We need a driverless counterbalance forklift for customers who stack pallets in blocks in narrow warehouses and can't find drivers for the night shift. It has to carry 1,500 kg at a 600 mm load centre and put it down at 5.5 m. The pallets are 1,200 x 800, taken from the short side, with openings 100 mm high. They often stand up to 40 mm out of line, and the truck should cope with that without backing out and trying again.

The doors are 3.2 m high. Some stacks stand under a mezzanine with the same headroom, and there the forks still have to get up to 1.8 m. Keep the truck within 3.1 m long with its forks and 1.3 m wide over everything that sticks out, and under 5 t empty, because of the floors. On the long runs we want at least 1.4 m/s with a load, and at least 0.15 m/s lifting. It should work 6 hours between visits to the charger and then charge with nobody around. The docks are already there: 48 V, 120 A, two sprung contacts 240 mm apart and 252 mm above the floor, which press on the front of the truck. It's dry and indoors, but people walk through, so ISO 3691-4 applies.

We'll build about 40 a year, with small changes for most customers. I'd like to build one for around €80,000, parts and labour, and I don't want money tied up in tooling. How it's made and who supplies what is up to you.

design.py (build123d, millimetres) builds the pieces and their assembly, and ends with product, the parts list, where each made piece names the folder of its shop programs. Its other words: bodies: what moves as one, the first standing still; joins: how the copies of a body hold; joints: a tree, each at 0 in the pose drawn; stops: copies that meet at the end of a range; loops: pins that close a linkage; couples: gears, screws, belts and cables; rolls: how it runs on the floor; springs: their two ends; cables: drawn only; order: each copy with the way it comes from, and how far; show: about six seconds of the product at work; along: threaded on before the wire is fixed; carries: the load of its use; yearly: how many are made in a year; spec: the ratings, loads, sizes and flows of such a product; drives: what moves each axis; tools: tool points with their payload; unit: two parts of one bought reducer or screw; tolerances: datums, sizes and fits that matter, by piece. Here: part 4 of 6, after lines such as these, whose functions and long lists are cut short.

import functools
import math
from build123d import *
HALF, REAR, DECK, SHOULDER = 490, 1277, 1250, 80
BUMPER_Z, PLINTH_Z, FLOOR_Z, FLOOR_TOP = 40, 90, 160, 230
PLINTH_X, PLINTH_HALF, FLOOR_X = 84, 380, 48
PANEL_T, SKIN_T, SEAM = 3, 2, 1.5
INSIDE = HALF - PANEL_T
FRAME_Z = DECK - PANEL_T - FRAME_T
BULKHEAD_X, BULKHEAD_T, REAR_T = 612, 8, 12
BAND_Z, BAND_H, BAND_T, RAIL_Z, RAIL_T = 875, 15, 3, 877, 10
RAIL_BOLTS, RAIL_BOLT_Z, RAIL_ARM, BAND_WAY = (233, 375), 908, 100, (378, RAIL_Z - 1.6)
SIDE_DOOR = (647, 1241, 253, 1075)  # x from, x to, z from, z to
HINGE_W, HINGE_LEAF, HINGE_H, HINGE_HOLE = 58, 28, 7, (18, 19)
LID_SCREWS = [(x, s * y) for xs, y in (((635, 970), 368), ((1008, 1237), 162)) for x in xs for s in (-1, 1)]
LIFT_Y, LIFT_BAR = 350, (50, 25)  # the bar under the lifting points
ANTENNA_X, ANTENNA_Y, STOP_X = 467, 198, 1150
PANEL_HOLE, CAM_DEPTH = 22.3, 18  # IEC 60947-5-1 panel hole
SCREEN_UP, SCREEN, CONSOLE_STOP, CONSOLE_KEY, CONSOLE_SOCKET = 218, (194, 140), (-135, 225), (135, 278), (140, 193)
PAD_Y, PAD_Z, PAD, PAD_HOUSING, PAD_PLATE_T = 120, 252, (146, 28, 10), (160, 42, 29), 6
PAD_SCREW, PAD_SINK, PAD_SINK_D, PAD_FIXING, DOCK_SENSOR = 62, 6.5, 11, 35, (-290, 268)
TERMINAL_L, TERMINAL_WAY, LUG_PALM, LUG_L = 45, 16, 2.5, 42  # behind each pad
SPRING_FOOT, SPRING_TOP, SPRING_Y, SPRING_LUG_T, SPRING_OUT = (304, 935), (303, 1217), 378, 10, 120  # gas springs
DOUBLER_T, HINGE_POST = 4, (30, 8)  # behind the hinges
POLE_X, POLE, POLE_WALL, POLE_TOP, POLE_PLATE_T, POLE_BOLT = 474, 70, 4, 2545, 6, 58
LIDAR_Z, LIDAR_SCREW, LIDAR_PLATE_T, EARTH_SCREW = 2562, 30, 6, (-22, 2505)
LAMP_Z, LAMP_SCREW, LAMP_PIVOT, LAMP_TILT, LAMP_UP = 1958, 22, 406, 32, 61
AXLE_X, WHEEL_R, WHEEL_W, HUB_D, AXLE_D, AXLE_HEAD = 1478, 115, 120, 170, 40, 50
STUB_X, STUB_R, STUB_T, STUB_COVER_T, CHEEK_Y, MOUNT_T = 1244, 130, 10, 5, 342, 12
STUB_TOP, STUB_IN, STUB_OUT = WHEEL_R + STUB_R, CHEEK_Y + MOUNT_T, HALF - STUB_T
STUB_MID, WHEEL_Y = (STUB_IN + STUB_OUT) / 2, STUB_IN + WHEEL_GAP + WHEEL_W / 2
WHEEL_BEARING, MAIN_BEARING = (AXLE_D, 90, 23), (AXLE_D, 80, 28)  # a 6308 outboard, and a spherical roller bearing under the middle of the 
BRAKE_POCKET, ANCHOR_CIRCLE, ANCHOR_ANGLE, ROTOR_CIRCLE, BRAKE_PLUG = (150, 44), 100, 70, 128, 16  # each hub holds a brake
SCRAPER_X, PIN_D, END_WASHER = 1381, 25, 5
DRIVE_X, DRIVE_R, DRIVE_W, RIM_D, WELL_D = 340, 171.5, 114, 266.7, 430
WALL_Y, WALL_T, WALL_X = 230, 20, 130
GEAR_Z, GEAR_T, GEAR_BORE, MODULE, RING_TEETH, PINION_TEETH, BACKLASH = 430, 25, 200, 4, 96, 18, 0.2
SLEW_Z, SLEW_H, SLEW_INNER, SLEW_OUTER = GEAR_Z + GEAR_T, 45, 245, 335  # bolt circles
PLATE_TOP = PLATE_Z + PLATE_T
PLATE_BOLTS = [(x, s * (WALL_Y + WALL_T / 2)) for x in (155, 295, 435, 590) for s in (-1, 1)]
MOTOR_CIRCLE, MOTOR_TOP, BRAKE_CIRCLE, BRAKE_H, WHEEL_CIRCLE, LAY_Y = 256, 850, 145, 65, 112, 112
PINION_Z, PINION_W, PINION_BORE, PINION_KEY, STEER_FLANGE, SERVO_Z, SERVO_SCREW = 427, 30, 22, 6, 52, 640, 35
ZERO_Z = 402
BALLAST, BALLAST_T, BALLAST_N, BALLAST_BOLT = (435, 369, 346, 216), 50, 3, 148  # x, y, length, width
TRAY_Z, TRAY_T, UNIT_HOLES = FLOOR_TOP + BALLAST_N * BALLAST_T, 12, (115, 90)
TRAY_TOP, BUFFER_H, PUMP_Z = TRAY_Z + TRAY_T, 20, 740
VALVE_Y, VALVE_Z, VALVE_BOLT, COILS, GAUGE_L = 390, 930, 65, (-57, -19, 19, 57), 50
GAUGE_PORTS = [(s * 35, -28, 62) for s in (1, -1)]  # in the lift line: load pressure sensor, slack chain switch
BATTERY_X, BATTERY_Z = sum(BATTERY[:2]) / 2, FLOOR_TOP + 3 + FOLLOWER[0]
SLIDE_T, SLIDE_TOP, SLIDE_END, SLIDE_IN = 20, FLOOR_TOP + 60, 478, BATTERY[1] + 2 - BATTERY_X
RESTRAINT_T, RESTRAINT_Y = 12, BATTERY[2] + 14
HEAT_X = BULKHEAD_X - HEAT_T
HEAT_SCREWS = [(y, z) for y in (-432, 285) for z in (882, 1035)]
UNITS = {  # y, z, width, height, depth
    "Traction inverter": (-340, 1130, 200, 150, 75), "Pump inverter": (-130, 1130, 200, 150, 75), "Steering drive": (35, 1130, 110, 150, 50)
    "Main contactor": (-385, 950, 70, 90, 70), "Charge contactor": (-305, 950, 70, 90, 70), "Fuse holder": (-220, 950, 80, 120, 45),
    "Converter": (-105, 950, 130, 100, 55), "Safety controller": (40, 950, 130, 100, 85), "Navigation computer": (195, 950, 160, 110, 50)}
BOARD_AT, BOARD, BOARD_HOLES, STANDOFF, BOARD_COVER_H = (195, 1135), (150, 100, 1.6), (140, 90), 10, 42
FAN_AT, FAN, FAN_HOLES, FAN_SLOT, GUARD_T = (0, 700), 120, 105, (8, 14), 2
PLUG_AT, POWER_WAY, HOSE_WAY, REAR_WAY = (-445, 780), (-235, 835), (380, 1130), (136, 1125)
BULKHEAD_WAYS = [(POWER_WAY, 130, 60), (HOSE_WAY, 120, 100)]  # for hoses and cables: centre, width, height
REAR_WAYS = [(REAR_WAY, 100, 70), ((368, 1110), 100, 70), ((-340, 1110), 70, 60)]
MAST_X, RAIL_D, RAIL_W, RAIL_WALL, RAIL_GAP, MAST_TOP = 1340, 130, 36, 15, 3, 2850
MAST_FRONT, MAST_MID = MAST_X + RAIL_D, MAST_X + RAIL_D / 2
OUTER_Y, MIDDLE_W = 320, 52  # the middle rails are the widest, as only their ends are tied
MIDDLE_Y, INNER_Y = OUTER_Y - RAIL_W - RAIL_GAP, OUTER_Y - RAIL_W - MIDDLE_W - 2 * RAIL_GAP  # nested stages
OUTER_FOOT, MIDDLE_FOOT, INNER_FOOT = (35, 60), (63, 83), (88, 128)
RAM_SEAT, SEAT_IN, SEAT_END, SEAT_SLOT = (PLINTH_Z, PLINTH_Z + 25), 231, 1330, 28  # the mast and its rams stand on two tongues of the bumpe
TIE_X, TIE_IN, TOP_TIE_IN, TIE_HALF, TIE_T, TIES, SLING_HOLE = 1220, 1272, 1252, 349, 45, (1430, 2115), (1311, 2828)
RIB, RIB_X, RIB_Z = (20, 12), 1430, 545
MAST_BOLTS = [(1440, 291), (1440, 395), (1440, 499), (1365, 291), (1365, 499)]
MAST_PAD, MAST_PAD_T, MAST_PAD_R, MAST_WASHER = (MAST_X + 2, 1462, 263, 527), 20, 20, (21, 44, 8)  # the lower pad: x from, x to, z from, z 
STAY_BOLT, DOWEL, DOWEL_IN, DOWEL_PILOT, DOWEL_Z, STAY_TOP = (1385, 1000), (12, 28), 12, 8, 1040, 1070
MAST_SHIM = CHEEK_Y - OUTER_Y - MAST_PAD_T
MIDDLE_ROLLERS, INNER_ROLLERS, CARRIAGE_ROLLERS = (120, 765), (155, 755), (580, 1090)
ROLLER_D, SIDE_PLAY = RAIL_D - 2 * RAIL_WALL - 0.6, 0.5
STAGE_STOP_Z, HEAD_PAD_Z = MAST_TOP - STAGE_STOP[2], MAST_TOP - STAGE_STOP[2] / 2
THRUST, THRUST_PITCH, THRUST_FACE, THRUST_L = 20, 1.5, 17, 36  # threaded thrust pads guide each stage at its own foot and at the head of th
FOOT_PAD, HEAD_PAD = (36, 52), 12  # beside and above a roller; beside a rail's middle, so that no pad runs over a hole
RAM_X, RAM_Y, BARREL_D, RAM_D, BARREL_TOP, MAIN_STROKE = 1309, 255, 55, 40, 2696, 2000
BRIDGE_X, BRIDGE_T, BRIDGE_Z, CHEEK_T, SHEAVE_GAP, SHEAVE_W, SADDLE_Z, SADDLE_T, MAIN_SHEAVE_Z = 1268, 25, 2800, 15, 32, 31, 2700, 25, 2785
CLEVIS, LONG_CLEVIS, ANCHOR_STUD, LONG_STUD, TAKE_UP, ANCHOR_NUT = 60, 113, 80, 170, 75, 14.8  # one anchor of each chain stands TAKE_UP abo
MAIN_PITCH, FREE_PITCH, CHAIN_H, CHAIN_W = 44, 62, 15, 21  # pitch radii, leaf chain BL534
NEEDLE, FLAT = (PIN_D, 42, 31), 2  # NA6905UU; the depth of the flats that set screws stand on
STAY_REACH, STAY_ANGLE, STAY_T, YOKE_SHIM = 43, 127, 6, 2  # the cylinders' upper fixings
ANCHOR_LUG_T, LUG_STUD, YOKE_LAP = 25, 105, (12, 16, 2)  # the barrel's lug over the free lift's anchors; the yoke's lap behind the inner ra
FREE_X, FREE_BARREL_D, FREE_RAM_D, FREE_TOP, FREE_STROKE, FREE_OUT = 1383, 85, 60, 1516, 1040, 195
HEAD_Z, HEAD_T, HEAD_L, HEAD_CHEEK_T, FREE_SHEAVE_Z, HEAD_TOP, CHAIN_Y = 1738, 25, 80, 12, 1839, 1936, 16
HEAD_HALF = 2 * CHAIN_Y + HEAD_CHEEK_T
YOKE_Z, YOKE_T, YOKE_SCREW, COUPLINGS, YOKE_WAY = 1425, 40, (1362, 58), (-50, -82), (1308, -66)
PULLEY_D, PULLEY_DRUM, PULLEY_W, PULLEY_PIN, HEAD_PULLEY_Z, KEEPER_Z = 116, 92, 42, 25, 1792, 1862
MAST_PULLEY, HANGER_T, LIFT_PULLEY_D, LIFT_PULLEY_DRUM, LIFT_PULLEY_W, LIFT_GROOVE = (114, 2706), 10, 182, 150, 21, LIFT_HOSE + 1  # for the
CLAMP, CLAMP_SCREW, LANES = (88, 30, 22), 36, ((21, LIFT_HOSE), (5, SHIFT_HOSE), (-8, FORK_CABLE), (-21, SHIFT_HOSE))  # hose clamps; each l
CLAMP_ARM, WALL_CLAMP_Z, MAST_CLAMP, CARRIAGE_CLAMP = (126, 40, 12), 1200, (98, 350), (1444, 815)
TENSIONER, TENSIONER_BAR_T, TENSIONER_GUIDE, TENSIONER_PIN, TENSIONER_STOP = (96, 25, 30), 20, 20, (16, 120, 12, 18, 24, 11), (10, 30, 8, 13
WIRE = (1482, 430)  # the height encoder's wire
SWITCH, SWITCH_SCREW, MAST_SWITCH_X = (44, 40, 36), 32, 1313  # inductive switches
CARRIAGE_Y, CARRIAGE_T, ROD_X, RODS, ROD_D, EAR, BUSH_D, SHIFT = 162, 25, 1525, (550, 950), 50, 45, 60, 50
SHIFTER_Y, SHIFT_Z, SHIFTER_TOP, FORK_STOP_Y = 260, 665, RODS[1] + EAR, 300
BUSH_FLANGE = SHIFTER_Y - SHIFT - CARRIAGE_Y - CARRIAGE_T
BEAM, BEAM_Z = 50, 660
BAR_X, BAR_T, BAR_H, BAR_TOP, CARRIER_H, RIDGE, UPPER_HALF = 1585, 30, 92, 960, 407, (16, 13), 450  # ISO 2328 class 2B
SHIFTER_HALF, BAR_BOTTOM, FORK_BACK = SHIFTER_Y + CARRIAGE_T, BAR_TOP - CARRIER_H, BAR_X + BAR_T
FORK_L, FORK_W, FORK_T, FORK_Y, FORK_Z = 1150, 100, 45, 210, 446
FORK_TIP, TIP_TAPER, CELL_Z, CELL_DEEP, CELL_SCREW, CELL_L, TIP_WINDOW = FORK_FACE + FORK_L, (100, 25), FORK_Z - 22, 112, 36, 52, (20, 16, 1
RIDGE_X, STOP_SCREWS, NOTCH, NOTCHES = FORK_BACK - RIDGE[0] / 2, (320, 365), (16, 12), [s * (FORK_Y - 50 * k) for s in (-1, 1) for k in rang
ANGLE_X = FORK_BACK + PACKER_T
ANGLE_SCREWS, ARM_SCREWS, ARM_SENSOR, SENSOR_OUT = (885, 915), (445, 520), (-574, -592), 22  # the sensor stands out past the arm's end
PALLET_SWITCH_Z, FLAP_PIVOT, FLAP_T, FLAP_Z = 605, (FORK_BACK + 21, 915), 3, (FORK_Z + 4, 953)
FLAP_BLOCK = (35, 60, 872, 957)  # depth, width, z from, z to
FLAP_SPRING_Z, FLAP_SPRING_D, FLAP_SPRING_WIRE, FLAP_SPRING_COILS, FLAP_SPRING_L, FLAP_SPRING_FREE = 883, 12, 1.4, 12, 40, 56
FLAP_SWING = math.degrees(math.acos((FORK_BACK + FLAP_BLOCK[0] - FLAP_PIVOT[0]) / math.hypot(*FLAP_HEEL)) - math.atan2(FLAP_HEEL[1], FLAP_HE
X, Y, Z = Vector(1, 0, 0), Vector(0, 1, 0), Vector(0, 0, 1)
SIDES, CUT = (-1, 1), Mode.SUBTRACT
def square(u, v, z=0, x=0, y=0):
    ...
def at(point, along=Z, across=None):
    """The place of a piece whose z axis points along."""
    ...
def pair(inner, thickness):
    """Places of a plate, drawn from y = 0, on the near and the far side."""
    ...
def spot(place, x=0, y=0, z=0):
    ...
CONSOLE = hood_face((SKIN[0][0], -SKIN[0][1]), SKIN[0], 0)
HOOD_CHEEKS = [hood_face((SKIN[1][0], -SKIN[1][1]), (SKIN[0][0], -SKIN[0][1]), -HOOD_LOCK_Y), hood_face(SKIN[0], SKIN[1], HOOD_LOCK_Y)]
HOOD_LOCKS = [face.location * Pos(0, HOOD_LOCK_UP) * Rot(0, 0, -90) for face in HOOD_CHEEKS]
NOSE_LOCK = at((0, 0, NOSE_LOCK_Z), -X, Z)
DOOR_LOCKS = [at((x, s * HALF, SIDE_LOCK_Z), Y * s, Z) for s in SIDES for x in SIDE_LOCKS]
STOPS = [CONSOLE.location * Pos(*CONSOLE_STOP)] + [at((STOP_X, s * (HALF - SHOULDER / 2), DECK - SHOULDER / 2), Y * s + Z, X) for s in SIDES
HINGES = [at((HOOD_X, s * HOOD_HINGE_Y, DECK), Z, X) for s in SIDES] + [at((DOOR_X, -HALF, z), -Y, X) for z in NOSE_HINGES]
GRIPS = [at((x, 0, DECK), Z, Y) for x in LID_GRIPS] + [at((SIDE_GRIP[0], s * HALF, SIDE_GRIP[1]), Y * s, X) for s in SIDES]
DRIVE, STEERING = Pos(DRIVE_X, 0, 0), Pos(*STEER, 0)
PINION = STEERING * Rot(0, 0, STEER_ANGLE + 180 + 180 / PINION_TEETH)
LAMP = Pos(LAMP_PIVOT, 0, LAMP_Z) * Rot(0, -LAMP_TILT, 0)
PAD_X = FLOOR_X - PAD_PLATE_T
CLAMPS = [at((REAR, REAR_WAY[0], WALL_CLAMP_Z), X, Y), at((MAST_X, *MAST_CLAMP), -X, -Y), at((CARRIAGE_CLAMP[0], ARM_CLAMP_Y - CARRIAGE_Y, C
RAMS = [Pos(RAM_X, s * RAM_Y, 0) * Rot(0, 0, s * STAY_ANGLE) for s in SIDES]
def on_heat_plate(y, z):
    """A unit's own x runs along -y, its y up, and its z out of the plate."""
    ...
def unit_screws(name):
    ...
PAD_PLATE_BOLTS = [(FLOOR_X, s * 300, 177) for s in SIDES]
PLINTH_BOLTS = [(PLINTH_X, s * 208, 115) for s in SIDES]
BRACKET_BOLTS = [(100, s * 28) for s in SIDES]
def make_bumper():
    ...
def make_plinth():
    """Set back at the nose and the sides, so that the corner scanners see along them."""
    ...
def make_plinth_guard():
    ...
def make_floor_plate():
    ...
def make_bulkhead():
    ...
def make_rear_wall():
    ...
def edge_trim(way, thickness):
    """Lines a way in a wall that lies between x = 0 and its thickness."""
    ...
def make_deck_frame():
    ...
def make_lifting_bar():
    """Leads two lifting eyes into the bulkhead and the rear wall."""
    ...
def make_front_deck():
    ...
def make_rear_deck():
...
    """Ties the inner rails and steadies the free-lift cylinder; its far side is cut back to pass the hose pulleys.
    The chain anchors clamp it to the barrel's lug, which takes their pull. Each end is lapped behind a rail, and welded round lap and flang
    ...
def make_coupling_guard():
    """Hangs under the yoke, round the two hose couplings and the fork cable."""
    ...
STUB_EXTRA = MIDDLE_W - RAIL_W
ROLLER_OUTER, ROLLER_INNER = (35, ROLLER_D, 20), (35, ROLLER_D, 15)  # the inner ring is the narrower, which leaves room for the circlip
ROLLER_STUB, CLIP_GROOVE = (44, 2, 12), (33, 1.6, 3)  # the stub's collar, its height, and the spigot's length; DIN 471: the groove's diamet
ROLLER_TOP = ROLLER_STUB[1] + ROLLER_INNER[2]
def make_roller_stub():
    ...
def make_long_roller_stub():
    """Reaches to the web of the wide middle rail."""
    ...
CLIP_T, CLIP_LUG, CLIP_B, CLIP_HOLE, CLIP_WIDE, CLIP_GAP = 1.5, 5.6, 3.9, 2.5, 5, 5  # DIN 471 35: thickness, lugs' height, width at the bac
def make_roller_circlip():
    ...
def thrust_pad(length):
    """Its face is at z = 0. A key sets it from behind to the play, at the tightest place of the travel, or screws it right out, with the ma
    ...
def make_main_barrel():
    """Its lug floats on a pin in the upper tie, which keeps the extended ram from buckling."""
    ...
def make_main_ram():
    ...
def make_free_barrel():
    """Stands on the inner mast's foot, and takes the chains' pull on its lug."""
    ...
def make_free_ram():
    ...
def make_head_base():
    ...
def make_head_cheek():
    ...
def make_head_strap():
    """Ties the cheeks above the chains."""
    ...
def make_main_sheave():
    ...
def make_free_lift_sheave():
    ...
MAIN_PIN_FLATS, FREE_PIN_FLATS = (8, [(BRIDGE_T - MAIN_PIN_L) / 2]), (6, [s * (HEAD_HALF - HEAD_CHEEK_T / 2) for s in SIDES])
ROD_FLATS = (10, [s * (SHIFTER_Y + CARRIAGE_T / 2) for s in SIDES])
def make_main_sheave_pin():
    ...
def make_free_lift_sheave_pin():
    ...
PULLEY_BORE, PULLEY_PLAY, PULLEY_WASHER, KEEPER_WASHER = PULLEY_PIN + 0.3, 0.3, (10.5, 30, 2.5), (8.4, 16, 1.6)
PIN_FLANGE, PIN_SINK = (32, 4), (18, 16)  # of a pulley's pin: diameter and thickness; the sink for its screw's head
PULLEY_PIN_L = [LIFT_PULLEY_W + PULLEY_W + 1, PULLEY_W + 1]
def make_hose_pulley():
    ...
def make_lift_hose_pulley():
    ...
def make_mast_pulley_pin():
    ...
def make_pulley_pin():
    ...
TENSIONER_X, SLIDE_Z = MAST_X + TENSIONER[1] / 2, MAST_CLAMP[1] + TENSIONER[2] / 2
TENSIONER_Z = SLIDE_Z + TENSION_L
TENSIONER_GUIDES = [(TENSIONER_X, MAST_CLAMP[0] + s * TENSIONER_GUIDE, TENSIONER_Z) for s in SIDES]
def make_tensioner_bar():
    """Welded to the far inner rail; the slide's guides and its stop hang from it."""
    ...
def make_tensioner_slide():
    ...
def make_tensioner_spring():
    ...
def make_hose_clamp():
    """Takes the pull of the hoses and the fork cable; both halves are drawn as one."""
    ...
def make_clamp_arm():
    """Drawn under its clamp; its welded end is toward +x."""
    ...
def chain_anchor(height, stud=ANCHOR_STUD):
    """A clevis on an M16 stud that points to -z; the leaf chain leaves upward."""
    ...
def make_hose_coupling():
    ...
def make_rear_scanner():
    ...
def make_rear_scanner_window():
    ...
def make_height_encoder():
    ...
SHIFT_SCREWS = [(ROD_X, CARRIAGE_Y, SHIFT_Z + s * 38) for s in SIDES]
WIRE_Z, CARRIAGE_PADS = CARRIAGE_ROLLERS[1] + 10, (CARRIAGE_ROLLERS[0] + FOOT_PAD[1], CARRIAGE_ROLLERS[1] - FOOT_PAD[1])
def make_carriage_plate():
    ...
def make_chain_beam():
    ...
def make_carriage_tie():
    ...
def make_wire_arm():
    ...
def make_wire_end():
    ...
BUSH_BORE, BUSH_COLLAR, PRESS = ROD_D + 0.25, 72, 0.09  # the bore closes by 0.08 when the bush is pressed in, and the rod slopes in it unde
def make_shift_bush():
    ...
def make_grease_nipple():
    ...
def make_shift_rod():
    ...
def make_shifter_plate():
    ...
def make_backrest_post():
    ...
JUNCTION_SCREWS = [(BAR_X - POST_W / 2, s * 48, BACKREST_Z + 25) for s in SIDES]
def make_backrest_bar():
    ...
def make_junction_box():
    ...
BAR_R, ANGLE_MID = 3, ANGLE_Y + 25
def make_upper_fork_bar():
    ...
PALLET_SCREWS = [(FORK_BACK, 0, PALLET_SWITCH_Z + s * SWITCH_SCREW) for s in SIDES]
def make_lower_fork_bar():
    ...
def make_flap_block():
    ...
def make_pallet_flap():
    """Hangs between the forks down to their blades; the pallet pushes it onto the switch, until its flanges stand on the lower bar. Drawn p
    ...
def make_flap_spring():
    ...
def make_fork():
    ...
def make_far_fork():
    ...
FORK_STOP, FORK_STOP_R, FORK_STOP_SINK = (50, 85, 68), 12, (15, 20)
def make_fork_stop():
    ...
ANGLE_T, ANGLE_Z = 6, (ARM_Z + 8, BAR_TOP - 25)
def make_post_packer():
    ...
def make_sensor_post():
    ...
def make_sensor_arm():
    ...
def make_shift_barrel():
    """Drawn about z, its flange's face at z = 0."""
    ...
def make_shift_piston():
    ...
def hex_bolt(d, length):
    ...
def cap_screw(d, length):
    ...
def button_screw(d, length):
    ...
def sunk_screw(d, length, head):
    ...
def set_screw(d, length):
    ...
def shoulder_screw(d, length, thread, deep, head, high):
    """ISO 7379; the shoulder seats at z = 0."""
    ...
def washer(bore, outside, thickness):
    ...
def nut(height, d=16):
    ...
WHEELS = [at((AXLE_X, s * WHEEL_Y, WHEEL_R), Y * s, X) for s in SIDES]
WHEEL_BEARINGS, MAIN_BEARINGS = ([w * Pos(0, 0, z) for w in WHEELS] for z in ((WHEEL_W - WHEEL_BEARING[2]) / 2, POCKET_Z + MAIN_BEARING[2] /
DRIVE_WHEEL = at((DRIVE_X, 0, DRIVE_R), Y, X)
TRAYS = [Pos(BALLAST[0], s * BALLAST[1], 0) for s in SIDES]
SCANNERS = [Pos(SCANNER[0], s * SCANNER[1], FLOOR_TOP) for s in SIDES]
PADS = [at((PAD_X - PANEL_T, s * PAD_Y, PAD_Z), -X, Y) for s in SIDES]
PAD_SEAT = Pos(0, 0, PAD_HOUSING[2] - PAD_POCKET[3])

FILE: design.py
LOCKS, LOCK_SHEETS = HOOD_LOCKS + [NOSE_LOCK] + DOOR_LOCKS, [SKIN_T] * 3 + [PANEL_T] * 4
KEY_SWITCH, SCREEN_AT = CONSOLE.location * Pos(*CONSOLE_KEY), CONSOLE.location * Pos(0, SCREEN_UP)
SPRING_WAY = Vector(SPRING_FOOT[0] - SPRING_TOP[0], 0, SPRING_FOOT[1] - SPRING_TOP[1]).normalized()
SPRINGS = [at((SPRING_TOP[0], s * SPRING_Y, SPRING_TOP[1]), SPRING_WAY, Y.cross(SPRING_WAY)) for s in SIDES]
VALVES, CONTROLLER = at((BULKHEAD_X, VALVE_Y, VALVE_Z), -X, -Y), on_heat_plate(*BOARD_AT)
FAN_PLACE, PLUG = at((BULKHEAD_X + BULKHEAD_T, *FAN_AT), X, Y), at((BULKHEAD_X + BULKHEAD_T, *PLUG_AT), X, Z)
BATTERY_SIDES = [Pos(BATTERY_X, 0, 0) * Rot(0, 0, turn) for turn in (180, 0)]
FOLLOWERS = [place * at(hole, -X, Y) for place in BATTERY_SIDES for hole in FOLLOWER_HOLES]
LUGS = [at(spot(p * PAD_SEAT, z=-TERMINAL_L), X, Z) for p in PADS]
AXLE_ENDS = [at((AXLE_X, s * y, WHEEL_R), Y * s * way) for s in SIDES for y, way in ((CHEEK_Y, -1), (HALF, 1))]
ROLLERS = [at((MAST_MID, s * y, z), Y * s) for y, heights in ((MIDDLE_Y, MIDDLE_ROLLERS), (INNER_Y + STUB_EXTRA, INNER_ROLLERS), (CARRIAGE_Y + CARRIAGE_T, CARRIAGE_ROLLERS)) for s in SIDES for z in heights]
ROLLER_MIDDLES = [r * Pos(0, 0, ROLLER_STUB[1] + ROLLER_OUTER[2] / 2) for r in ROLLERS]
MAIN_SHEAVES = [at((RAM_X, s * RAM_Y, MAIN_SHEAVE_Z), X, Y * s) for s in SIDES]
MAIN_PINS = [m * Pos(0, 0, (CHEEK_T - BRIDGE_T) / 2) for m in MAIN_SHEAVES]
FREE_SHEAVES = [at((FREE_X, s * CHAIN_Y, FREE_SHEAVE_Z), Y) for s in SIDES]
PULLEY_PINS = [at((BRIDGE_X + PULLEY_WASHER[2], *MAST_PULLEY), X), at((FREE_X, -HEAD_HALF - PULLEY_WASHER[2], HEAD_PULLEY_Z), -Y)]
PULLEY_SCREWS = [place * Pos(0, 0, length - PIN_SINK[1]) for place, length in zip(PULLEY_PINS, PULLEY_PIN_L)]
LIFT_PULLEY = PULLEY_PINS[0] * Pos(0, 0, PULLEY_PLAY)
PULLEYS = [LIFT_PULLEY * Pos(0, 0, LIFT_PULLEY_W + PULLEY_PLAY), PULLEY_PINS[1] * Pos(0, 0, PULLEY_PLAY)]
KEEPER = at((FREE_X, -HEAD_HALF - KEEPER_WASHER[2], KEEPER_Z), -Y)
BUSHES = [at((ROD_X, s * (CARRIAGE_Y + CARRIAGE_T), z), Y * s, Z) for s in SIDES for z in RODS]
YOKE_BOLTS, LUG_TOP = [(YOKE_SCREW[0], s * YOKE_SCREW[1], YOKE_Z + YOKE_T) for s in SIDES], YOKE_Z + YOKE_T + YOKE_SHIM + ANCHOR_LUG_T
LEAF_SCREWS = [[h * at((-HINGE_HOLE[0], s * HINGE_HOLE[1], -grip), -Z) for h in hinges for s in SIDES] for hinges, grip in ((HINGES[:2], SKIN_T + DOUBLER_T), (HINGES[2:], SKIN_T))]
ANCHORS = [(Pos(x, s * y, z) * Rot(0, 0, turn), plate) for x, y, z, turn, plate in (
    (RAM_X, RAM_Y + MAIN_PITCH, TIES[1] + TIE_T, 0, TIE_T), (FREE_X + FREE_PITCH, CHAIN_Y, BEAM_Z + BEAM, 90, BEAM),
    (RAM_X, RAM_Y - MAIN_PITCH, INNER_FOOT[1], 0, INNER_FOOT[1] - INNER_FOOT[0]), (FREE_X - FREE_PITCH, CHAIN_Y, LUG_TOP, 90, LUG_TOP - YOKE_Z)) for s in SIDES]
GUSSETS = [Pos(x, s * RAM_Y, z) * Rot(turn, 0, 0) for x, z, turn in [(RAM_X - 29, z + TIE_T * up, 180 * (1 - up)) for z in TIES for up in (0, 1)] + [(TOP_TIE_IN, MAST_TOP - TIE_T, 180)] for s in SIDES]
SHIFT_CYLINDER, FORKS = at((ROD_X, CARRIAGE_Y, SHIFT_Z), Y, Z), [Pos(0, s * FORK_Y, 0) for s in SIDES]
LIDAR, FREE = Pos(POLE_X, 0, LIDAR_Z), Pos(FREE_X, 0, 0)
FLAP = Pos(FLAP_PIVOT[0], 0, FLAP_PIVOT[1]) * Rot(0, -FLAP_SWING, 0) * Pos(-FLAP_PIVOT[0], 0, -FLAP_PIVOT[1])
MAST_BOLT_PLACES = [at((x, s * STUB_IN, z), Y * s) for s in SIDES for x, z in MAST_BOLTS + [STAY_BOLT]]


def rails(y):
    return [Pos(MAST_MID, -y, 0), Pos(MAST_MID, y, 0) * Rot(0, 0, 180)]


def half_turn(point, turn):
    return Pos(Vector(point)) * turn * Pos(-Vector(point))


# Faces of the thrust pads: at the middle mast's foot and the outer mast's head; then, longer, at the inner mast's foot, the middle mast's head and the carriage.
THRUST_PADS = [rail * at((FOOT_PAD[0], MIDDLE_Y + RAIL_WALL + SIDE_PLAY - OUTER_Y, MIDDLE_ROLLERS[0] + FOOT_PAD[1]), -Y) for rail in rails(MIDDLE_Y)] + [
    rail * at((-HEAD_PAD, OUTER_Y - MIDDLE_Y - SIDE_PLAY, HEAD_PAD_Z), Y) for rail in rails(OUTER_Y)]
LONG_THRUST_PADS = [rail * at((FOOT_PAD[0], INNER_Y + RAIL_WALL + SIDE_PLAY - MIDDLE_Y, INNER_ROLLERS[0] + FOOT_PAD[1]), -Y) for rail in rails(INNER_Y)] + [
    rail * at((HEAD_PAD, MIDDLE_Y - INNER_Y - SIDE_PLAY, HEAD_PAD_Z), Y) for rail in rails(MIDDLE_Y)] + [
    at((MAST_MID + FOOT_PAD[0], s * (INNER_Y - RAIL_WALL - SIDE_PLAY), z), Y * s) for s in SIDES for z in CARRIAGE_PADS]


def heads(points, along, lift=0, frame=Pos()):
    """Places of screws whose heads stand lift above the points."""
    return [frame * at(Vector(p) + along * lift, along) for p in points]


def copies(piece, places):
    return [place * piece for place in places]


if __name__ == "__main__":
    assembly = Compound(children=[
        make_bumper(),  # Bumper-1
        make_plinth(),  # Plinth-1
        make_plinth_guard(),  # Plinth guard-1
        *copies(button_screw(8, 16), heads(PLINTH_BOLTS, -X, PANEL_T)),  # Plinth screw
        make_floor_plate(),  # Floor plate-1
        make_bulkhead(),  # Bulkhead-1
        make_rear_wall(),  # Rear wall-1
        Pos(BULKHEAD_X, 0, 0) * edge_trim(BULKHEAD_WAYS[0], BULKHEAD_T),  # Power grommet-1
        Pos(BULKHEAD_X, 0, 0) * edge_trim(BULKHEAD_WAYS[1], BULKHEAD_T),  # Hose grommet-1
        Pos(REAR - REAR_T, 0, 0) * edge_trim(REAR_WAYS[0], REAR_T),  # Mast grommet-1
        Pos(REAR - REAR_T, 0, 0) * edge_trim(REAR_WAYS[1], REAR_T),  # Far grommet-1
        Pos(REAR - REAR_T, 0, 0) * edge_trim(REAR_WAYS[2], REAR_T),  # Near grommet-1
        *copies(make_lifting_bar(), [Pos(0, s * LIFT_Y, 0) for s in SIDES]),  # Lifting bar
        make_deck_frame(),  # Deck frame-1
        make_front_deck(),  # Front deck-1
        make_rear_deck(),  # Rear deck-1
        make_front_lid(),  # Front lid-1
        make_rear_lid(),  # Rear lid-1
        *copies(hex_bolt(6, 12), heads([(x, y, DECK) for x, y in LID_SCREWS], Z)),  # Lid screw
        make_near_side_panel(),  # Near side panel-1
        make_far_side_panel(),  # Far side panel-1
        make_hinge_post(),  # Hinge post-1
        *copies(make_door_jamb(), [p * Pos(x, 0, 0) for p in pair(INSIDE - PANEL_T, PANEL_T) for x in SIDE_DOOR[:2]]),  # Door jamb
        *copies(make_door_lintel(), pair(HALF - CAM_DEPTH, CAM_DEPTH - PANEL_T)),  # Door lintel
        *copies(make_side_door(), pair(INSIDE, PANEL_T)),  # Side door
        *copies(make_door_hook(), pair(INSIDE - PANEL_T, PANEL_T)),  # Door hook
        *copies(make_grip(), GRIPS),  # Recessed grip
        *copies(make_drive_wall(), pair(WALL_Y, WALL_T)),  # Drive wall
        *copies(make_stub_plate(), pair(STUB_OUT, STUB_T)),  # Stub plate
        Pos(0, -STUB_IN, 0) * make_mast_cheek(),  # Mast cheek-1
        Pos(0, CHEEK_Y, 0) * make_far_mast_cheek(),  # Far mast cheek-1
        *copies(make_mast_stay(), pair(CHEEK_Y, MOUNT_T)),  # Mast stay
        Pos(0, -STUB_OUT, 0) * make_near_stub_cover(),  # Near stub cover-1
        Pos(0, STUB_IN, 0) * make_far_stub_cover(),  # Far stub cover-1
        *copies(make_wheel_scraper(), [Pos(SCRAPER_X, s * STUB_MID, 0) for s in SIDES]),  # Wheel scraper
        *copies(hex_bolt(8, 25), heads([(SCRAPER_X, s * STUB_MID, STUB_TOP) for s in SIDES], Z)),  # Scraper bolt
        *copies(make_load_tyre(), WHEELS),  # Load tyre
        *copies(tyre_band(HUB_D, WHEEL_W), WHEELS),  # Load tyre band
        *copies(make_load_wheel_hub(), WHEELS),  # Load wheel hub
        *copies(bearing_ring(WHEEL_BEARING, True), WHEEL_BEARINGS),  # Wheel bearing outer ring
        *copies(bearing_ring(WHEEL_BEARING, False), WHEEL_BEARINGS),  # Wheel bearing inner ring
        *copies(make_bearing_spacer(), WHEELS),  # Bearing spacer
        *copies(bearing_ring(MAIN_BEARING, True), MAIN_BEARINGS),  # Main bearing outer ring
        *copies(bearing_ring(MAIN_BEARING, False), MAIN_BEARINGS),  # Main bearing inner ring
        *copies(make_wheel_brake_stator(), WHEELS),  # Wheel brake stator
        *copies(make_wheel_brake_rotor(), WHEELS),  # Wheel brake rotor
        *copies(sunk_screw(8, 90, SINK_8), [h for w in WHEELS for h in heads(ROTOR_SCREWS, Z, WHEEL_W - BRAKE_POCKET[1], w)]),  # Brake rotor screw
        *copies(sunk_screw(8, 25, SINK_8), [h for w in WHEELS for h in heads(STATOR_SCREWS, -Z, MOUNT_T, w)]),  # Brake stator screw
        *copies(make_load_axle(), [w * Pos(0, 0, WHEEL_W / 2) for w in WHEELS]),  # Load axle
        *copies(washer(10.5, 32, END_WASHER), AXLE_ENDS),  # Axle washer
        *copies(button_screw(10, 25), [end * Pos(0, 0, END_WASHER) for end in AXLE_ENDS]),  # Axle screw
        *copies(make_ballast_plate(), [t * Pos(0, 0, FLOOR_TOP + k * BALLAST_T) for t in TRAYS for k in range(BALLAST_N)]),  # Ballast plate
        *copies(make_unit_tray(), [t * Pos(0, 0, TRAY_Z) for t in TRAYS]),  # Unit tray
        *copies(hex_bolt(20, 200), [t * Pos(a * BALLAST_BOLT, 0, TRAY_TOP) for t in TRAYS for a in SIDES]),  # Ballast bolt
        DRIVE * make_drive_plate(),  # Drive plate-1
        *copies(hex_bolt(12, 45), heads([(x, y, PLATE_TOP) for x, y in PLATE_BOLTS], Z)),  # Drive plate bolt
        DRIVE * make_slewing_outer(),  # Slewing bearing outer ring-1
        DRIVE * make_slewing_inner(),  # Slewing bearing inner ring-1
        *copies(hex_bolt(12, 45), heads(SLEW_BOLTS, Z, 0, DRIVE)),  # Slewing bolt
        DRIVE * make_ring_gear(),  # Ring gear-1
        *copies(cap_screw(12, 75), heads(RING_BOLTS, Z, GEAR_T + SLEW_H - 13, DRIVE)),  # Ring gear screw
        DRIVE * make_gearbox_housing(),  # Wheel gearbox housing-1
        DRIVE * make_gearbox_input(),  # Wheel gearbox input pinion-1
        DRIVE * Pos(0, LAY_Y, 0) * make_gearbox_lay_shaft(),  # Wheel gearbox lay shaft-1
        DRIVE * make_gearbox_output(),  # Wheel gearbox output-1
        DRIVE_WHEEL * make_drive_wheel_hub(),  # Drive wheel hub-1
        DRIVE_WHEEL * make_drive_tyre(),  # Drive tyre-1
        DRIVE_WHEEL * tyre_band(RIM_D, DRIVE_W),  # Drive tyre band-1
        *copies(make_wheel_bolt(), heads(WHEEL_BOLTS, -Y, WEB_T, DRIVE)),  # Wheel bolt
        DRIVE * make_traction_stator(),  # Traction motor stator-1
        DRIVE * make_traction_rotor(),  # Traction motor rotor-1
        *copies(cap_screw(10, 35), heads(MOTOR_BOLTS, Z, 15, DRIVE)),  # Traction motor screw
        DRIVE * make_brake_magnet(),  # Brake magnet-1
        DRIVE * make_brake_disc(),  # Brake disc-1
        *copies(cap_screw(8, 80), heads(BRAKE_SCREWS, Z, BRAKE_H, DRIVE)),  # Brake screw
        STEERING * make_planetary_housing(),  # Steering gearbox housing-1
        PINION * make_planetary_output(),  # Steering gearbox output-1
        STEERING * make_planetary_input(),  # Steering gearbox input-1
        *copies(cap_screw(8, 30), heads(STEER_BOLTS, Z, 12, STEERING)),  # Steering gearbox screw
        PINION * Pos(0, 0, PINION_Z) * make_steering_pinion(),  # Steering pinion-1
        STEERING * at((0, 0, PINION_Z), -Z) * washer(8.4, 30, END_WASHER),  # Pinion washer-1

        STEERING * at((0, 0, PINION_Z - END_WASHER), -Z) * hex_bolt(8, 25),  # Pinion bolt-1
        STEERING * make_servo_stator(),  # Steering motor stator-1
        STEERING * make_servo_rotor(),  # Steering motor rotor-1
        *copies(cap_screw(6, 20), heads(SERVO_SCREWS, Z, 10, STEERING)),  # Steering motor screw
        at((DRIVE_X, LAY_Y + 97, ZERO_Z), -Y) * barrel_sensor(18, 50),  # Steering zero switch-1
        *copies(panel_nut(18, 24), [at((DRIVE_X, WALL_Y, ZERO_Z), Y), at((FLOOR_X, *DOCK_SENSOR), -X)]),  # Sensor nut
        TRAYS[0] * Pos(0, 0, TRAY_TOP) * make_oil_tank(),  # Oil tank-1
        *copies(cap_screw(8, 16), heads(square(*UNIT_HOLES, TRAY_TOP), Z, LUG_T, TRAYS[0])),  # Tank screw
        *copies(make_rubber_buffer(), heads(square(*UNIT_HOLES, TRAY_TOP), Z, 0, TRAYS[1])),  # Pump mount
        TRAYS[1] * make_pump_motor(),  # Pump motor-1
        *copies(cap_screw(8, 16), heads(square(*UNIT_HOLES, TRAY_TOP), Z, BUFFER_H + 8, TRAYS[1])),  # Pump motor screw
        TRAYS[1] * make_gear_pump(),  # Gear pump-1
        *copies(cap_screw(10, 30), heads(PUMP_BOLTS, Z, 12, TRAYS[1])),  # Pump screw
        VALVES * make_valve_block(),  # Valve block-1
        *copies(cap_screw(8, 70), [VALVES * Pos(s * VALVE_BOLT, 0, 62) for s in SIDES]),  # Valve block screw
        VALVES * Pos(*GAUGE_PORTS[0]) * make_pressure_sensor(),  # Load pressure sensor-1
        VALVES * Pos(*GAUGE_PORTS[1]) * make_pressure_sensor(),  # Slack chain switch-1
        *copies(make_battery_slide(), BATTERY_SIDES),  # Battery slide
        *copies(make_follower_stud(), FOLLOWERS),  # Battery roller stud
        *copies(make_follower_ring(), FOLLOWERS),  # Battery roller ring
        *copies(nut(8), [f * Pos(0, 0, -SLIDE_T - 8) for f in FOLLOWERS]),  # Battery roller nut
        make_battery(),  # Battery-1
        *copies(make_battery_restraint(), BATTERY_SIDES),  # Battery restraint
        *copies(cap_screw(10, 30), heads([(BATTERY_X + a * RESTRAINT_X, s * RESTRAINT_Y, SLIDE_TOP) for s in SIDES for a in SIDES], Z, RESTRAINT_T)),  # Restraint screw
        PLUG * make_battery_plug(),  # Battery plug-1
        *copies(cap_screw(6, 40), [PLUG * Pos(s * 15, 0, 33) for s in SIDES]),  # Plug screw
        make_heat_plate(),  # Heat plate-1
        *copies(cap_screw(8, 16), heads([(HEAT_X, y, z) for y, z in HEAT_SCREWS], -X)),  # Heat plate screw
        on_heat_plate(*UNITS["Traction inverter"][:2]) * electric_unit("Traction inverter"),  # Traction inverter-1
        on_heat_plate(*UNITS["Pump inverter"][:2]) * electric_unit("Pump inverter"),  # Pump inverter-1
        on_heat_plate(*UNITS["Steering drive"][:2]) * electric_unit("Steering drive"),  # Steering drive-1
        on_heat_plate(*UNITS["Main contactor"][:2]) * electric_unit("Main contactor"),  # Main contactor-1
        on_heat_plate(*UNITS["Charge contactor"][:2]) * electric_unit("Charge contactor"),  # Charge contactor-1
        on_heat_plate(*UNITS["Fuse holder"][:2]) * electric_unit("Fuse holder"),  # Fuse holder-1
        on_heat_plate(*UNITS["Converter"][:2]) * electric_unit("Converter"),  # Converter-1
        on_heat_plate(*UNITS["Safety controller"][:2]) * electric_unit("Safety controller"),  # Safety controller-1
        on_heat_plate(*UNITS["Navigation computer"][:2]) * electric_unit("Navigation computer"),  # Navigation computer-1
        *copies(cap_screw(5, 12), [on_heat_plate(*UNITS[name][:2]) * Pos(x, y, 5) for name in UNITS for x, y, _ in unit_screws(name)]),  # Unit screw
        *copies(make_board_standoff(), heads(BOARD_SCREWS, Z, 0, CONTROLLER)),  # Board standoff
        CONTROLLER * Pos(0, 0, STANDOFF) * make_controller_board(),  # Controller board-1
        CONTROLLER * make_controller_cover(),  # Controller cover-1
        *copies(cap_screw(3, 6), heads(BOARD_SCREWS, Z, STANDOFF + BOARD[2], CONTROLLER) + heads(COVER_SCREWS, Z, COVER_T, CONTROLLER)),  # Controller screw
        FAN_PLACE * make_fan(),  # Fan-1
        FAN_PLACE * Pos(0, 0, 25) * make_fan_guard(),  # Finger guard-1
        *copies(cap_screw(4, 35), heads(square(FAN_HOLES / 2, FAN_HOLES / 2), Z, 25 + GUARD_T, FAN_PLACE)),  # Fan screw
        *copies(make_scanner_bracket(), SCANNERS),  # Scanner bracket
        *copies(hex_bolt(8, 20), [s * Pos(u, v, LUG_T) for s in SCANNERS for u, v in BRACKET_BOLTS]),  # Scanner bracket bolt
        *copies(make_corner_scanner(), SCANNERS),  # Corner safety scanner
        *copies(make_scanner_window(), SCANNERS),  # Corner scanner window
        *copies(cap_screw(5, 16), [h for s in SCANNERS for h in heads(SCANNER_SCREWS, Z, LUG_T, s)]),  # Scanner screw
        make_pad_plate(),  # Pad plate-1
        make_recess_liner(),  # Recess liner-1
        make_pad_base(),  # Pad base-1
        *copies(hex_bolt(8, 20), heads(PAD_PLATE_BOLTS, -X, PAD_PLATE_T)),  # Pad plate bolt
        *copies(make_pad_housing(), PADS),  # Pad housing
        *copies(cap_screw(6, 25), heads([(FLOOR_X, y, z) for y, z in PAD_FIXINGS], X)),  # Pad housing screw
        *copies(make_charging_pad(), [p * PAD_SEAT for p in PADS]),  # Charging pad
        *copies(cap_screw(6, 20), [p * PAD_SEAT * Pos(s * PAD_SCREW, 0, PAD[2] - PAD_SINK) for p in PADS for s in SIDES]),  # Pad screw
        *copies(make_pad_stud(), [p * PAD_SEAT for p in PADS]),  # Pad terminal
        *copies(make_cable_lug(), LUGS),  # Cable lug
        *copies(hex_bolt(8, 12), [lug * Pos(0, 0, LUG_PALM) for lug in LUGS]),  # Cable lug bolt
        at((PAD_X - 12, *DOCK_SENSOR), -X) * barrel_sensor(18, 60),  # Docking sensor-1
        make_nose_door(),  # Nose door-1
        make_nose_sill(),  # Nose sill-1
        make_hood_front(),  # Hood front-1
        make_hood_top(),  # Hood top-1
        make_hood_doubler(),  # Hood doubler-1
        *copies(make_hood_lug(), pair(SPRING_Y + 5, SPRING_LUG_T)),  # Hood lug
        make_lock_rail(),  # Lock rail-1
        *copies(make_rail_lug(), pair(INSIDE - RAIL_LUG_T, RAIL_LUG_T)),  # Rail lug
        *copies(make_spring_lug(), pair(SPRING_Y + 5, SPRING_LUG_T)),  # Spring lug
        make_door_catch(),  # Door catch-1
        *copies(make_hood_catch(), map(catch_place, HOOD_CHEEKS)),  # Hood catch
        *copies(hex_bolt(8, 12), [at((x, s * HALF, RAIL_BOLT_Z), Y * s) for s in SIDES for x in RAIL_BOLTS]),  # Rail bolt
        make_light_band(),  # Light band-1
        *copies(make_side_light_strip(), pair(HALF, BAND_T)),  # Side light strip
        *copies(make_spring_tube(), SPRINGS),  # Gas spring tube
        *copies(make_spring_rod(), SPRINGS),  # Gas spring rod
        *copies(shoulder_screw(SPRING_EYE, 10, 6, 11, 13, 5.5), [at((x, s * (SPRING_Y + 5), z), Y * -s) for x, z in (SPRING_TOP, SPRING_FOOT) for s in SIDES]),  # Gas spring pin
        *copies(make_fixed_leaf(), HINGES),  # Hinge fixed leaf
        *copies(make_moving_leaf(), HINGES),  # Hinge moving leaf
        *copies(button_screw(6, 16), [h * Pos(HINGE_HOLE[0], s * HINGE_HOLE[1], HINGE_H - 0.5) for h in HINGES for s in SIDES]),  # Hinge screw
        *copies(button_screw(6, 12), LEAF_SCREWS[0]),  # Hood leaf screw
        *copies(button_screw(6, 8), LEAF_SCREWS[1]),  # Door leaf screw
        *copies(make_lock_housing(), LOCKS),  # Lock housing
        *copies(make_lock_insert(), LOCKS),  # Lock insert
        *copies(make_lock_cam(), LOCKS),  # Lock cam
        *copies(panel_nut(22, 27), [lock * Pos(0, 0, -t) for lock, t in zip(LOCKS, LOCK_SHEETS)]),  # Lock nut
        *copies(make_stop_body(), STOPS),  # Emergency stop body
        *copies(make_stop_head(), STOPS),  # Emergency stop button
        *copies(make_stop_collar(), STOPS),  # Emergency stop collar
        *copies(panel_nut(22, 26), [stop * Pos(0, 0, -t) for stop, t in zip(STOPS, (SKIN_T, PANEL_T, PANEL_T))]),  # Emergency stop nut
        *copies(make_contact_block(), STOPS),  # Emergency stop contacts
        KEY_SWITCH * make_key_switch(),  # Key switch-1
        KEY_SWITCH * Pos(0, 0, -SKIN_T) * panel_nut(22, 26),  # Key switch nut-1
        SCREEN_AT * make_screen(),  # Touch screen-1
        SCREEN_AT * make_screen_glass(),  # Touch screen glass-1
        SCREEN_AT * make_screen_clamp(),  # Touch screen clamp-1
        CONSOLE.location * Pos(*CONSOLE_SOCKET) * make_pendant_socket(),  # Pendant socket-1
        CONSOLE.location * make_sounder(),  # Sounder-1
        *copies(button_screw(4, 10), heads(SOUNDER_SCREWS, Z, 0, CONSOLE.location)),  # Sounder screw
        *copies(button_screw(4, 8), heads(SOCKET_SCREWS, -Z, SKIN_T, CONSOLE.location)),  # Socket screw
        *copies(make_antenna(), [Pos(ANTENNA_X, s * ANTENNA_Y, DECK) for s in SIDES]),  # Antenna
        *copies(panel_nut(16, 22), [Pos(ANTENNA_X, s * ANTENNA_Y, FRAME_Z) for s in SIDES]),  # Antenna nut
        make_pole(),  # Pole-1
        make_pole_foot(),  # Pole foot-1
        *copies(make_pole_gusset(), [Pos(POLE_X, 0, POLE_FOOT_TOP) * Rot(0, 0, 90 * k) for k in range(4)]),  # Pole gusset
        *copies(hex_bolt(10, 20), heads(square(POLE_BOLT, POLE_BOLT, POLE_FOOT_TOP, POLE_X), Z)),  # Pole bolt
        at(POLE_EARTH, X) * Pos(0, 0, 2 * NUT_6) * hex_bolt(6, 20),  # Pole earth screw-1
        *copies(nut(NUT_6, 6), [at(POLE_EARTH, X) * Pos(0, 0, k * NUT_6) for k in (0, 1)]),  # Pole earth nut
        make_pole_cap(),  # Pole cap-1
        *copies(hex_bolt(5, 40), heads(LEVEL_SCREWS, Z, LIDAR_Z - POLE_TOP)),  # Lidar plate screw
        *copies(nut(THIN_NUT_5, 5), heads(LEVEL_SCREWS, Z, POLE_PLATE_T)),  # Levelling nut
        *copies(nut(NUT_5, 5), heads(LEVEL_SCREWS, -Z)),  # Levelling lock nut
        make_lidar_plate(),  # Lidar plate-1
        *copies(button_screw(5, 12), heads(LIDAR_SCREWS, -Z, LIDAR_PLATE_T)),  # Lidar screw
        LIDAR * make_lidar_base(),  # Lidar base-1
        LIDAR * make_lidar_body(),  # Lidar body-1
        LIDAR * make_lidar_window(),  # Lidar window-1
        LIDAR * make_lidar_cap(),  # Lidar cap-1
        make_lamp_plate(),  # Lamp plate-1
        make_lamp_bracket(),  # Lamp bracket-1
        *copies(button_screw(4, 8), heads(LAMP_SCREWS, -X, PANEL_T)),  # Lamp plate screw
        at(LAMP_WAY, -X) * make_lamp_gland(),  # Lamp cable gland-1
        LAMP * make_spot_lamp(),  # Spot lamp-1
        LAMP * make_lamp_lens(),  # Spot lamp lens-1
        *copies(hex_bolt(6, 12), [at((LAMP_PIVOT, s * (16 + SKIN_T), LAMP_Z), Y * s) for s in SIDES]),  # Lamp bolt
        make_outer_mast_foot(),  # Outer mast foot-1
        *copies(make_outer_mast_rail(), rails(OUTER_Y)),  # Outer mast rail
        *copies(make_ram_bracket(), [half_turn((0, 0, sum(RAM_SEAT) / 2), Rot(180, 0, 0)), Pos()]),  # Ram bracket
        *copies(make_rail_rib(), pair(OUTER_Y, RIB[1])),  # Rail rib
        *copies(make_mast_tie(), [Pos(0, 0, z) for z in TIES]),  # Mast tie
        make_top_tie(),  # Top tie-1
        *copies(make_tie_gusset(), GUSSETS),  # Tie gusset
        *copies(make_lower_mast_pad(), pair(OUTER_Y, MAST_PAD_T)),  # Lower mast pad
        *copies(make_upper_mast_pad(), [place * Pos(0, -OUTER_Y - MAST_PAD_T, 0) for place in (Pos(), half_turn((STAY_BOLT[0], 0, 0), Rot(0, 0, 180)))]),  # Upper mast pad
        make_cable_duct(),  # Cable duct-1
        *copies(button_screw(5, 8), heads(DUCT_SCREWS, -Y)),  # Duct screw
        *copies(make_lower_mast_shim(), pair(CHEEK_Y - MAST_SHIM, MAST_SHIM)),  # Lower mast shim
        *copies(make_upper_mast_shim(), pair(CHEEK_Y - MAST_SHIM, MAST_SHIM)),  # Upper mast shim
        *copies(washer(*MAST_WASHER), MAST_BOLT_PLACES),  # Mast washer
        *copies(hex_bolt(20, 40), [place * Pos(0, 0, MAST_WASHER[2]) for place in MAST_BOLT_PLACES]),  # Mast bolt
        *copies(make_mast_dowel(), [at((STAY_BOLT[0], s * (OUTER_Y + MAST_PAD_T - DOWEL_IN), DOWEL_Z), Y * s) for s in SIDES]),  # Mast dowel
        at((MAST_SWITCH_X, 0, OUTER_FOOT[1]), Z, Y) * cube_switch(),  # Mast switch-1
        *copies(cap_screw(5, 16), heads(MAST_SWITCH_SCREWS, Z, 4)),  # Mast switch screw
        make_rear_scanner(),  # Rear safety scanner-1
        Pos(MAST_FRONT + 56, 0, 0) * make_rear_scanner_window(),  # Rear scanner window-1
        *copies(cap_screw(6, 16), heads(REAR_SCANNER_SCREWS, X, 6)),  # Rear scanner screw
        make_height_encoder(),  # Height encoder-1
        *copies(cap_screw(5, 10), heads(ENCODER_SCREWS, Z, 5)),  # Encoder screw
        *copies(make_main_barrel(), RAMS),  # Main cylinder barrel
        *copies(make_main_ram(), RAMS),  # Main cylinder ram
        *copies(shoulder_screw(SPRING_EYE, 10, 6, 11, 13, 5.5), [r * Pos(STAY_REACH, 0, TIES[1] + TIE_T) for r in RAMS]),  # Cylinder stay pin
        *copies(hex_bolt(12, 45), heads([spot(r, z=RAM_SEAT[0]) for r in RAMS], -Z) + [FREE * Pos(0, 0, HEAD_Z + HEAD_T)]),  # Cylinder bolt
        *copies(cap_screw(12, 45), heads([spot(r, z=SADDLE_Z) for r in RAMS], Z, SADDLE_T)),  # Ram screw
        make_middle_mast_foot(),  # Middle mast foot-1
        *copies(make_middle_mast_rail(), rails(MIDDLE_Y)),  # Middle mast rail
        *copies(make_stage_stop(), rails(MIDDLE_Y)),  # Stage stop
        *copies(cap_screw(10, 35), [h for rail in rails(MIDDLE_Y) for h in heads(STAGE_STOP_SCREWS, -Y, 0, rail)]),  # Stage stop screw
        make_mast_bridge(),  # Mast bridge-1
        *copies(make_sheave_cheek(), [Pos(0, s * RAM_Y, 0) for s in SIDES]),  # Sheave cheek
        *copies(make_ram_saddle(), [Pos(spot(r, z=SADDLE_Z)) for r in RAMS]),  # Ram saddle
        *copies(make_chain_guard(), [Pos(spot(r)) for r in RAMS]),  # Chain guard
        make_pulley_hanger(),  # Pulley hanger-1
        make_hose_guard(),  # Hose guard-1
        *copies(make_main_sheave(), MAIN_SHEAVES),  # Main sheave
        *copies(make_main_sheave_pin(), MAIN_PINS),  # Main sheave pin
        *copies(set_screw(8, 20), [m * at((PIN_D / 2 - FLAT + 20, 0, MAIN_PIN_FLATS[1][0]), X) for m in MAIN_PINS]),  # Main pin set screw
        *copies(bearing_ring(NEEDLE, True), MAIN_SHEAVES + FREE_SHEAVES),  # Sheave bearing outer ring
        *copies(bearing_ring(NEEDLE, False), MAIN_SHEAVES + FREE_SHEAVES),  # Sheave bearing inner ring
        *copies(make_roller_stub(), ROLLERS[:4] + ROLLERS[8:]),  # Roller stub
        *copies(make_long_roller_stub(), ROLLERS[4:8]),  # Long roller stub
        *copies(bearing_ring(ROLLER_OUTER, True), ROLLER_MIDDLES),  # Mast roller outer ring
        *copies(bearing_ring(ROLLER_INNER, False), [r * Pos(0, 0, ROLLER_TOP - ROLLER_INNER[2] / 2) for r in ROLLERS]),  # Mast roller inner ring
        *copies(make_roller_circlip(), [r * Pos(0, 0, ROLLER_TOP + (CLIP_GROOVE[1] - CLIP_T) / 2) for r in ROLLERS]),  # Roller circlip
        *copies(thrust_pad(THRUST_L), THRUST_PADS),  # Thrust pad
        *copies(thrust_pad(THRUST_L + STUB_EXTRA), LONG_THRUST_PADS),  # Long thrust pad
        make_inner_mast_foot(),  # Inner mast foot-1
        *copies(make_inner_mast_rail(), rails(INNER_Y)),  # Inner mast rail
        make_inner_top_tie(),  # Inner top tie-1
        *copies(make_carriage_stop(), [Pos(0, s * CARRIAGE_STOP_Y, 0) for s in SIDES]),  # Carriage stop
        *copies(cap_screw(10, 60), heads(CARRIAGE_STOP_SCREWS, X, CARRIAGE_STOP[0])),  # Carriage stop screw
        make_cylinder_yoke(),  # Cylinder yoke-1
        make_coupling_guard(),  # Coupling guard-1
        FREE * make_free_barrel(),  # Free lift barrel-1
        FREE * make_free_ram(),  # Free lift ram-1
        *copies(washer(10.5, 24, YOKE_SHIM), heads(YOKE_BOLTS, Z)),  # Yoke shim
        *copies(washer(17, 28, YOKE_SHIM), heads(FREE_ANCHORS, Z)),  # Anchor shim

        *copies(hex_bolt(10, 50), heads(YOKE_BOLTS, Z, YOKE_SHIM + ANCHOR_LUG_T)),  # Yoke bolt
        make_tensioner_bar(),  # Tensioner bar-1
        make_tensioner_slide(),  # Tensioner slide-1
        *copies(make_tensioner_spring(), heads(TENSIONER_GUIDES, -Z)),  # Tensioner spring
        *copies(shoulder_screw(*TENSIONER_PIN), heads(TENSIONER_GUIDES, -Z)),  # Tensioner guide
        at((TENSIONER_X, MAST_CLAMP[0], TENSIONER_Z), -Z) * shoulder_screw(*TENSIONER_STOP),  # Tensioner stop-1
        CLAMPS[2] * make_clamp_arm(),  # Clamp arm-1
        *copies(make_hose_clamp(), CLAMPS),  # Hose clamp
        *copies(button_screw(6, 30), [c * Pos(s * CLAMP_SCREW, 0, CLAMP[2]) for c in CLAMPS for s in SIDES]),  # Hose clamp screw
        *copies(make_hose_coupling(), [Pos(FREE_X - FREE_PITCH, y, YOKE_Z) for y in COUPLINGS]),  # Hose coupling
        FREE * make_head_base(),  # Head base-1
        *copies(make_head_cheek(), [FREE * p for p in pair(HEAD_HALF - HEAD_CHEEK_T, HEAD_CHEEK_T)]),  # Head cheek
        FREE * make_head_strap(),  # Head strap-1
        *copies(make_free_lift_sheave(), FREE_SHEAVES),  # Free lift sheave
        at((FREE_X, 0, FREE_SHEAVE_Z), Y, X) * make_free_lift_sheave_pin(),  # Free lift sheave pin-1
        *copies(set_screw(6, 20), heads([(FREE_X + PIN_D / 2 - FLAT, y, FREE_SHEAVE_Z) for y in FREE_PIN_FLATS[1]], X, 20)),  # Head set screw
        *copies(make_hose_pulley(), PULLEYS),  # Hose pulley
        LIFT_PULLEY * make_lift_hose_pulley(),  # Lift hose pulley-1
        *copies(washer(*PULLEY_WASHER), [p * Pos(0, 0, -PULLEY_WASHER[2]) for p in PULLEY_PINS]),  # Pulley washer
        PULLEY_PINS[0] * make_mast_pulley_pin(),  # Mast pulley pin-1
        PULLEY_PINS[1] * make_pulley_pin(),  # Pulley pin-1
        PULLEY_SCREWS[0] * cap_screw(10, 60),  # Mast pulley screw-1
        PULLEY_SCREWS[1] * cap_screw(10, 40),  # Pulley screw-1
        KEEPER * Pos(0, 0, -KEEPER_WASHER[2]) * washer(*KEEPER_WASHER),  # Keeper washer-1
        KEEPER * shoulder_screw(10, 50, 8, 13, 16, 7),  # Hose keeper-1
        *copies(chain_anchor(CLEVIS, LONG_STUD), [place * Pos(0, 0, TAKE_UP) for place, _ in ANCHORS[:4]]),  # Adjusting chain anchor
        *copies(chain_anchor(CLEVIS), [place for place, _ in ANCHORS[4:6]]),  # Chain anchor
        *copies(chain_anchor(LONG_CLEVIS, LUG_STUD), [place for place, _ in ANCHORS[6:]]),  # Long chain anchor
        *copies(nut(ANCHOR_NUT), [place * Pos(0, 0, -plate - ANCHOR_NUT * k) for k in (1, 2) for place, plate in ANCHORS] + [place for place, _ in ANCHORS[:4]]),  # Anchor nut
        *copies(make_carriage_plate(), pair(CARRIAGE_Y, CARRIAGE_T)),  # Carriage plate
        make_chain_beam(),  # Chain beam-1
        make_carriage_tie(),  # Carriage tie-1
        make_wire_arm(),  # Wire arm-1
        Pos(*WIRE, WIRE_Z - 10) * make_wire_end(),  # Wire end-1
        *copies(make_shift_bush(), BUSHES),  # Shift bush
        *copies(make_grease_nipple(), [b * at((BUSH_COLLAR / 2, 0, BUSH_FLANGE / 2), X) for b in BUSHES]),  # Grease nipple
        SHIFT_CYLINDER * make_shift_barrel(),  # Shift cylinder barrel-1
        SHIFT_CYLINDER * make_shift_piston(),  # Shift cylinder piston-1
        *copies(cap_screw(10, 30), heads(SHIFT_SCREWS, -Y, 12)),  # Shift cylinder screw
        at((ROD_X, SHIFTER_HALF, SHIFT_Z), Y) * hex_bolt(12, 45),  # Piston bolt-1
        *copies(make_shift_rod(), [at((ROD_X, 0, z), Y, -X) for z in RODS]),  # Shift rod
        *copies(set_screw(10, 20), heads([(ROD_X - ROD_D / 2 + FLAT, y, z) for y in ROD_FLATS[1] for z in RODS], -X, 20)),  # Rod set screw
        *copies(make_shifter_plate(), pair(SHIFTER_Y, CARRIAGE_T)),  # Shifter plate
        *copies(make_backrest_post(), pair(SHIFTER_Y, CARRIAGE_T)),  # Backrest post
        make_backrest_bar(),  # Backrest bar-1
        make_upper_fork_bar(),  # Upper fork bar-1
        make_lower_fork_bar(),  # Lower fork bar-1
        make_junction_box(),  # Junction box-1
        at((FORK_BACK, 0, PALLET_SWITCH_Z), X, Z) * cube_switch(),  # Pallet switch-1
        make_flap_block(),  # Flap block-1
        FLAP * make_pallet_flap(),  # Pallet flap-1
        at((FORK_BACK, 0, FLAP_SPRING_Z), X) * make_flap_spring(),  # Flap spring-1
        *copies(shoulder_screw(SPRING_EYE, 10, 6, 11, 13, 5.5), [at((FLAP_PIVOT[0], s * FLAP_BLOCK[1] / 2, FLAP_PIVOT[1]), Y * s) for s in SIDES]),  # Flap pin
        *copies(cap_screw(5, 16), heads(JUNCTION_SCREWS, Z, 4) + heads(PALLET_SCREWS, X, 4)),  # Shifter sensor screw
        FORKS[0] * make_fork(),  # Fork-1
        FORKS[1] * make_far_fork(),  # Far fork-1
        *copies(set_screw(12, 50), [f * Pos(RIDGE_X, 0, BAR_TOP - NOTCH[1] + 50) for f in FORKS]),  # Fork locking screw
        *copies(barrel_sensor(12, CELL_L), [f * at((FORK_TIP - 1, 0, CELL_Z), X) for f in FORKS]),  # Fork photocell
        *copies(set_screw(4, 8), [f * Pos(FORK_TIP - CELL_SCREW, 0, CELL_Z + 14) for f in FORKS]),  # Fork tip set screw
        *copies(make_fork_stop(), pair(FORK_STOP_Y, FORK_STOP[1])),  # Fork stop
        *copies(cap_screw(8, 60), heads([(RIDGE_X, s * y, BAR_TOP) for s in SIDES for y in STOP_SCREWS], Z, FORK_STOP[2] - FORK_STOP_SINK[1])),  # Fork stop screw
        make_post_packer(),  # Post packer-1
        make_sensor_post(),  # Sensor post-1
        *copies(cap_screw(8, 30), heads([(ANGLE_X, ANGLE_MID, z) for z in ANGLE_SCREWS], X, ANGLE_T)),  # Sensor post screw
        make_sensor_arm(),  # Sensor arm-1
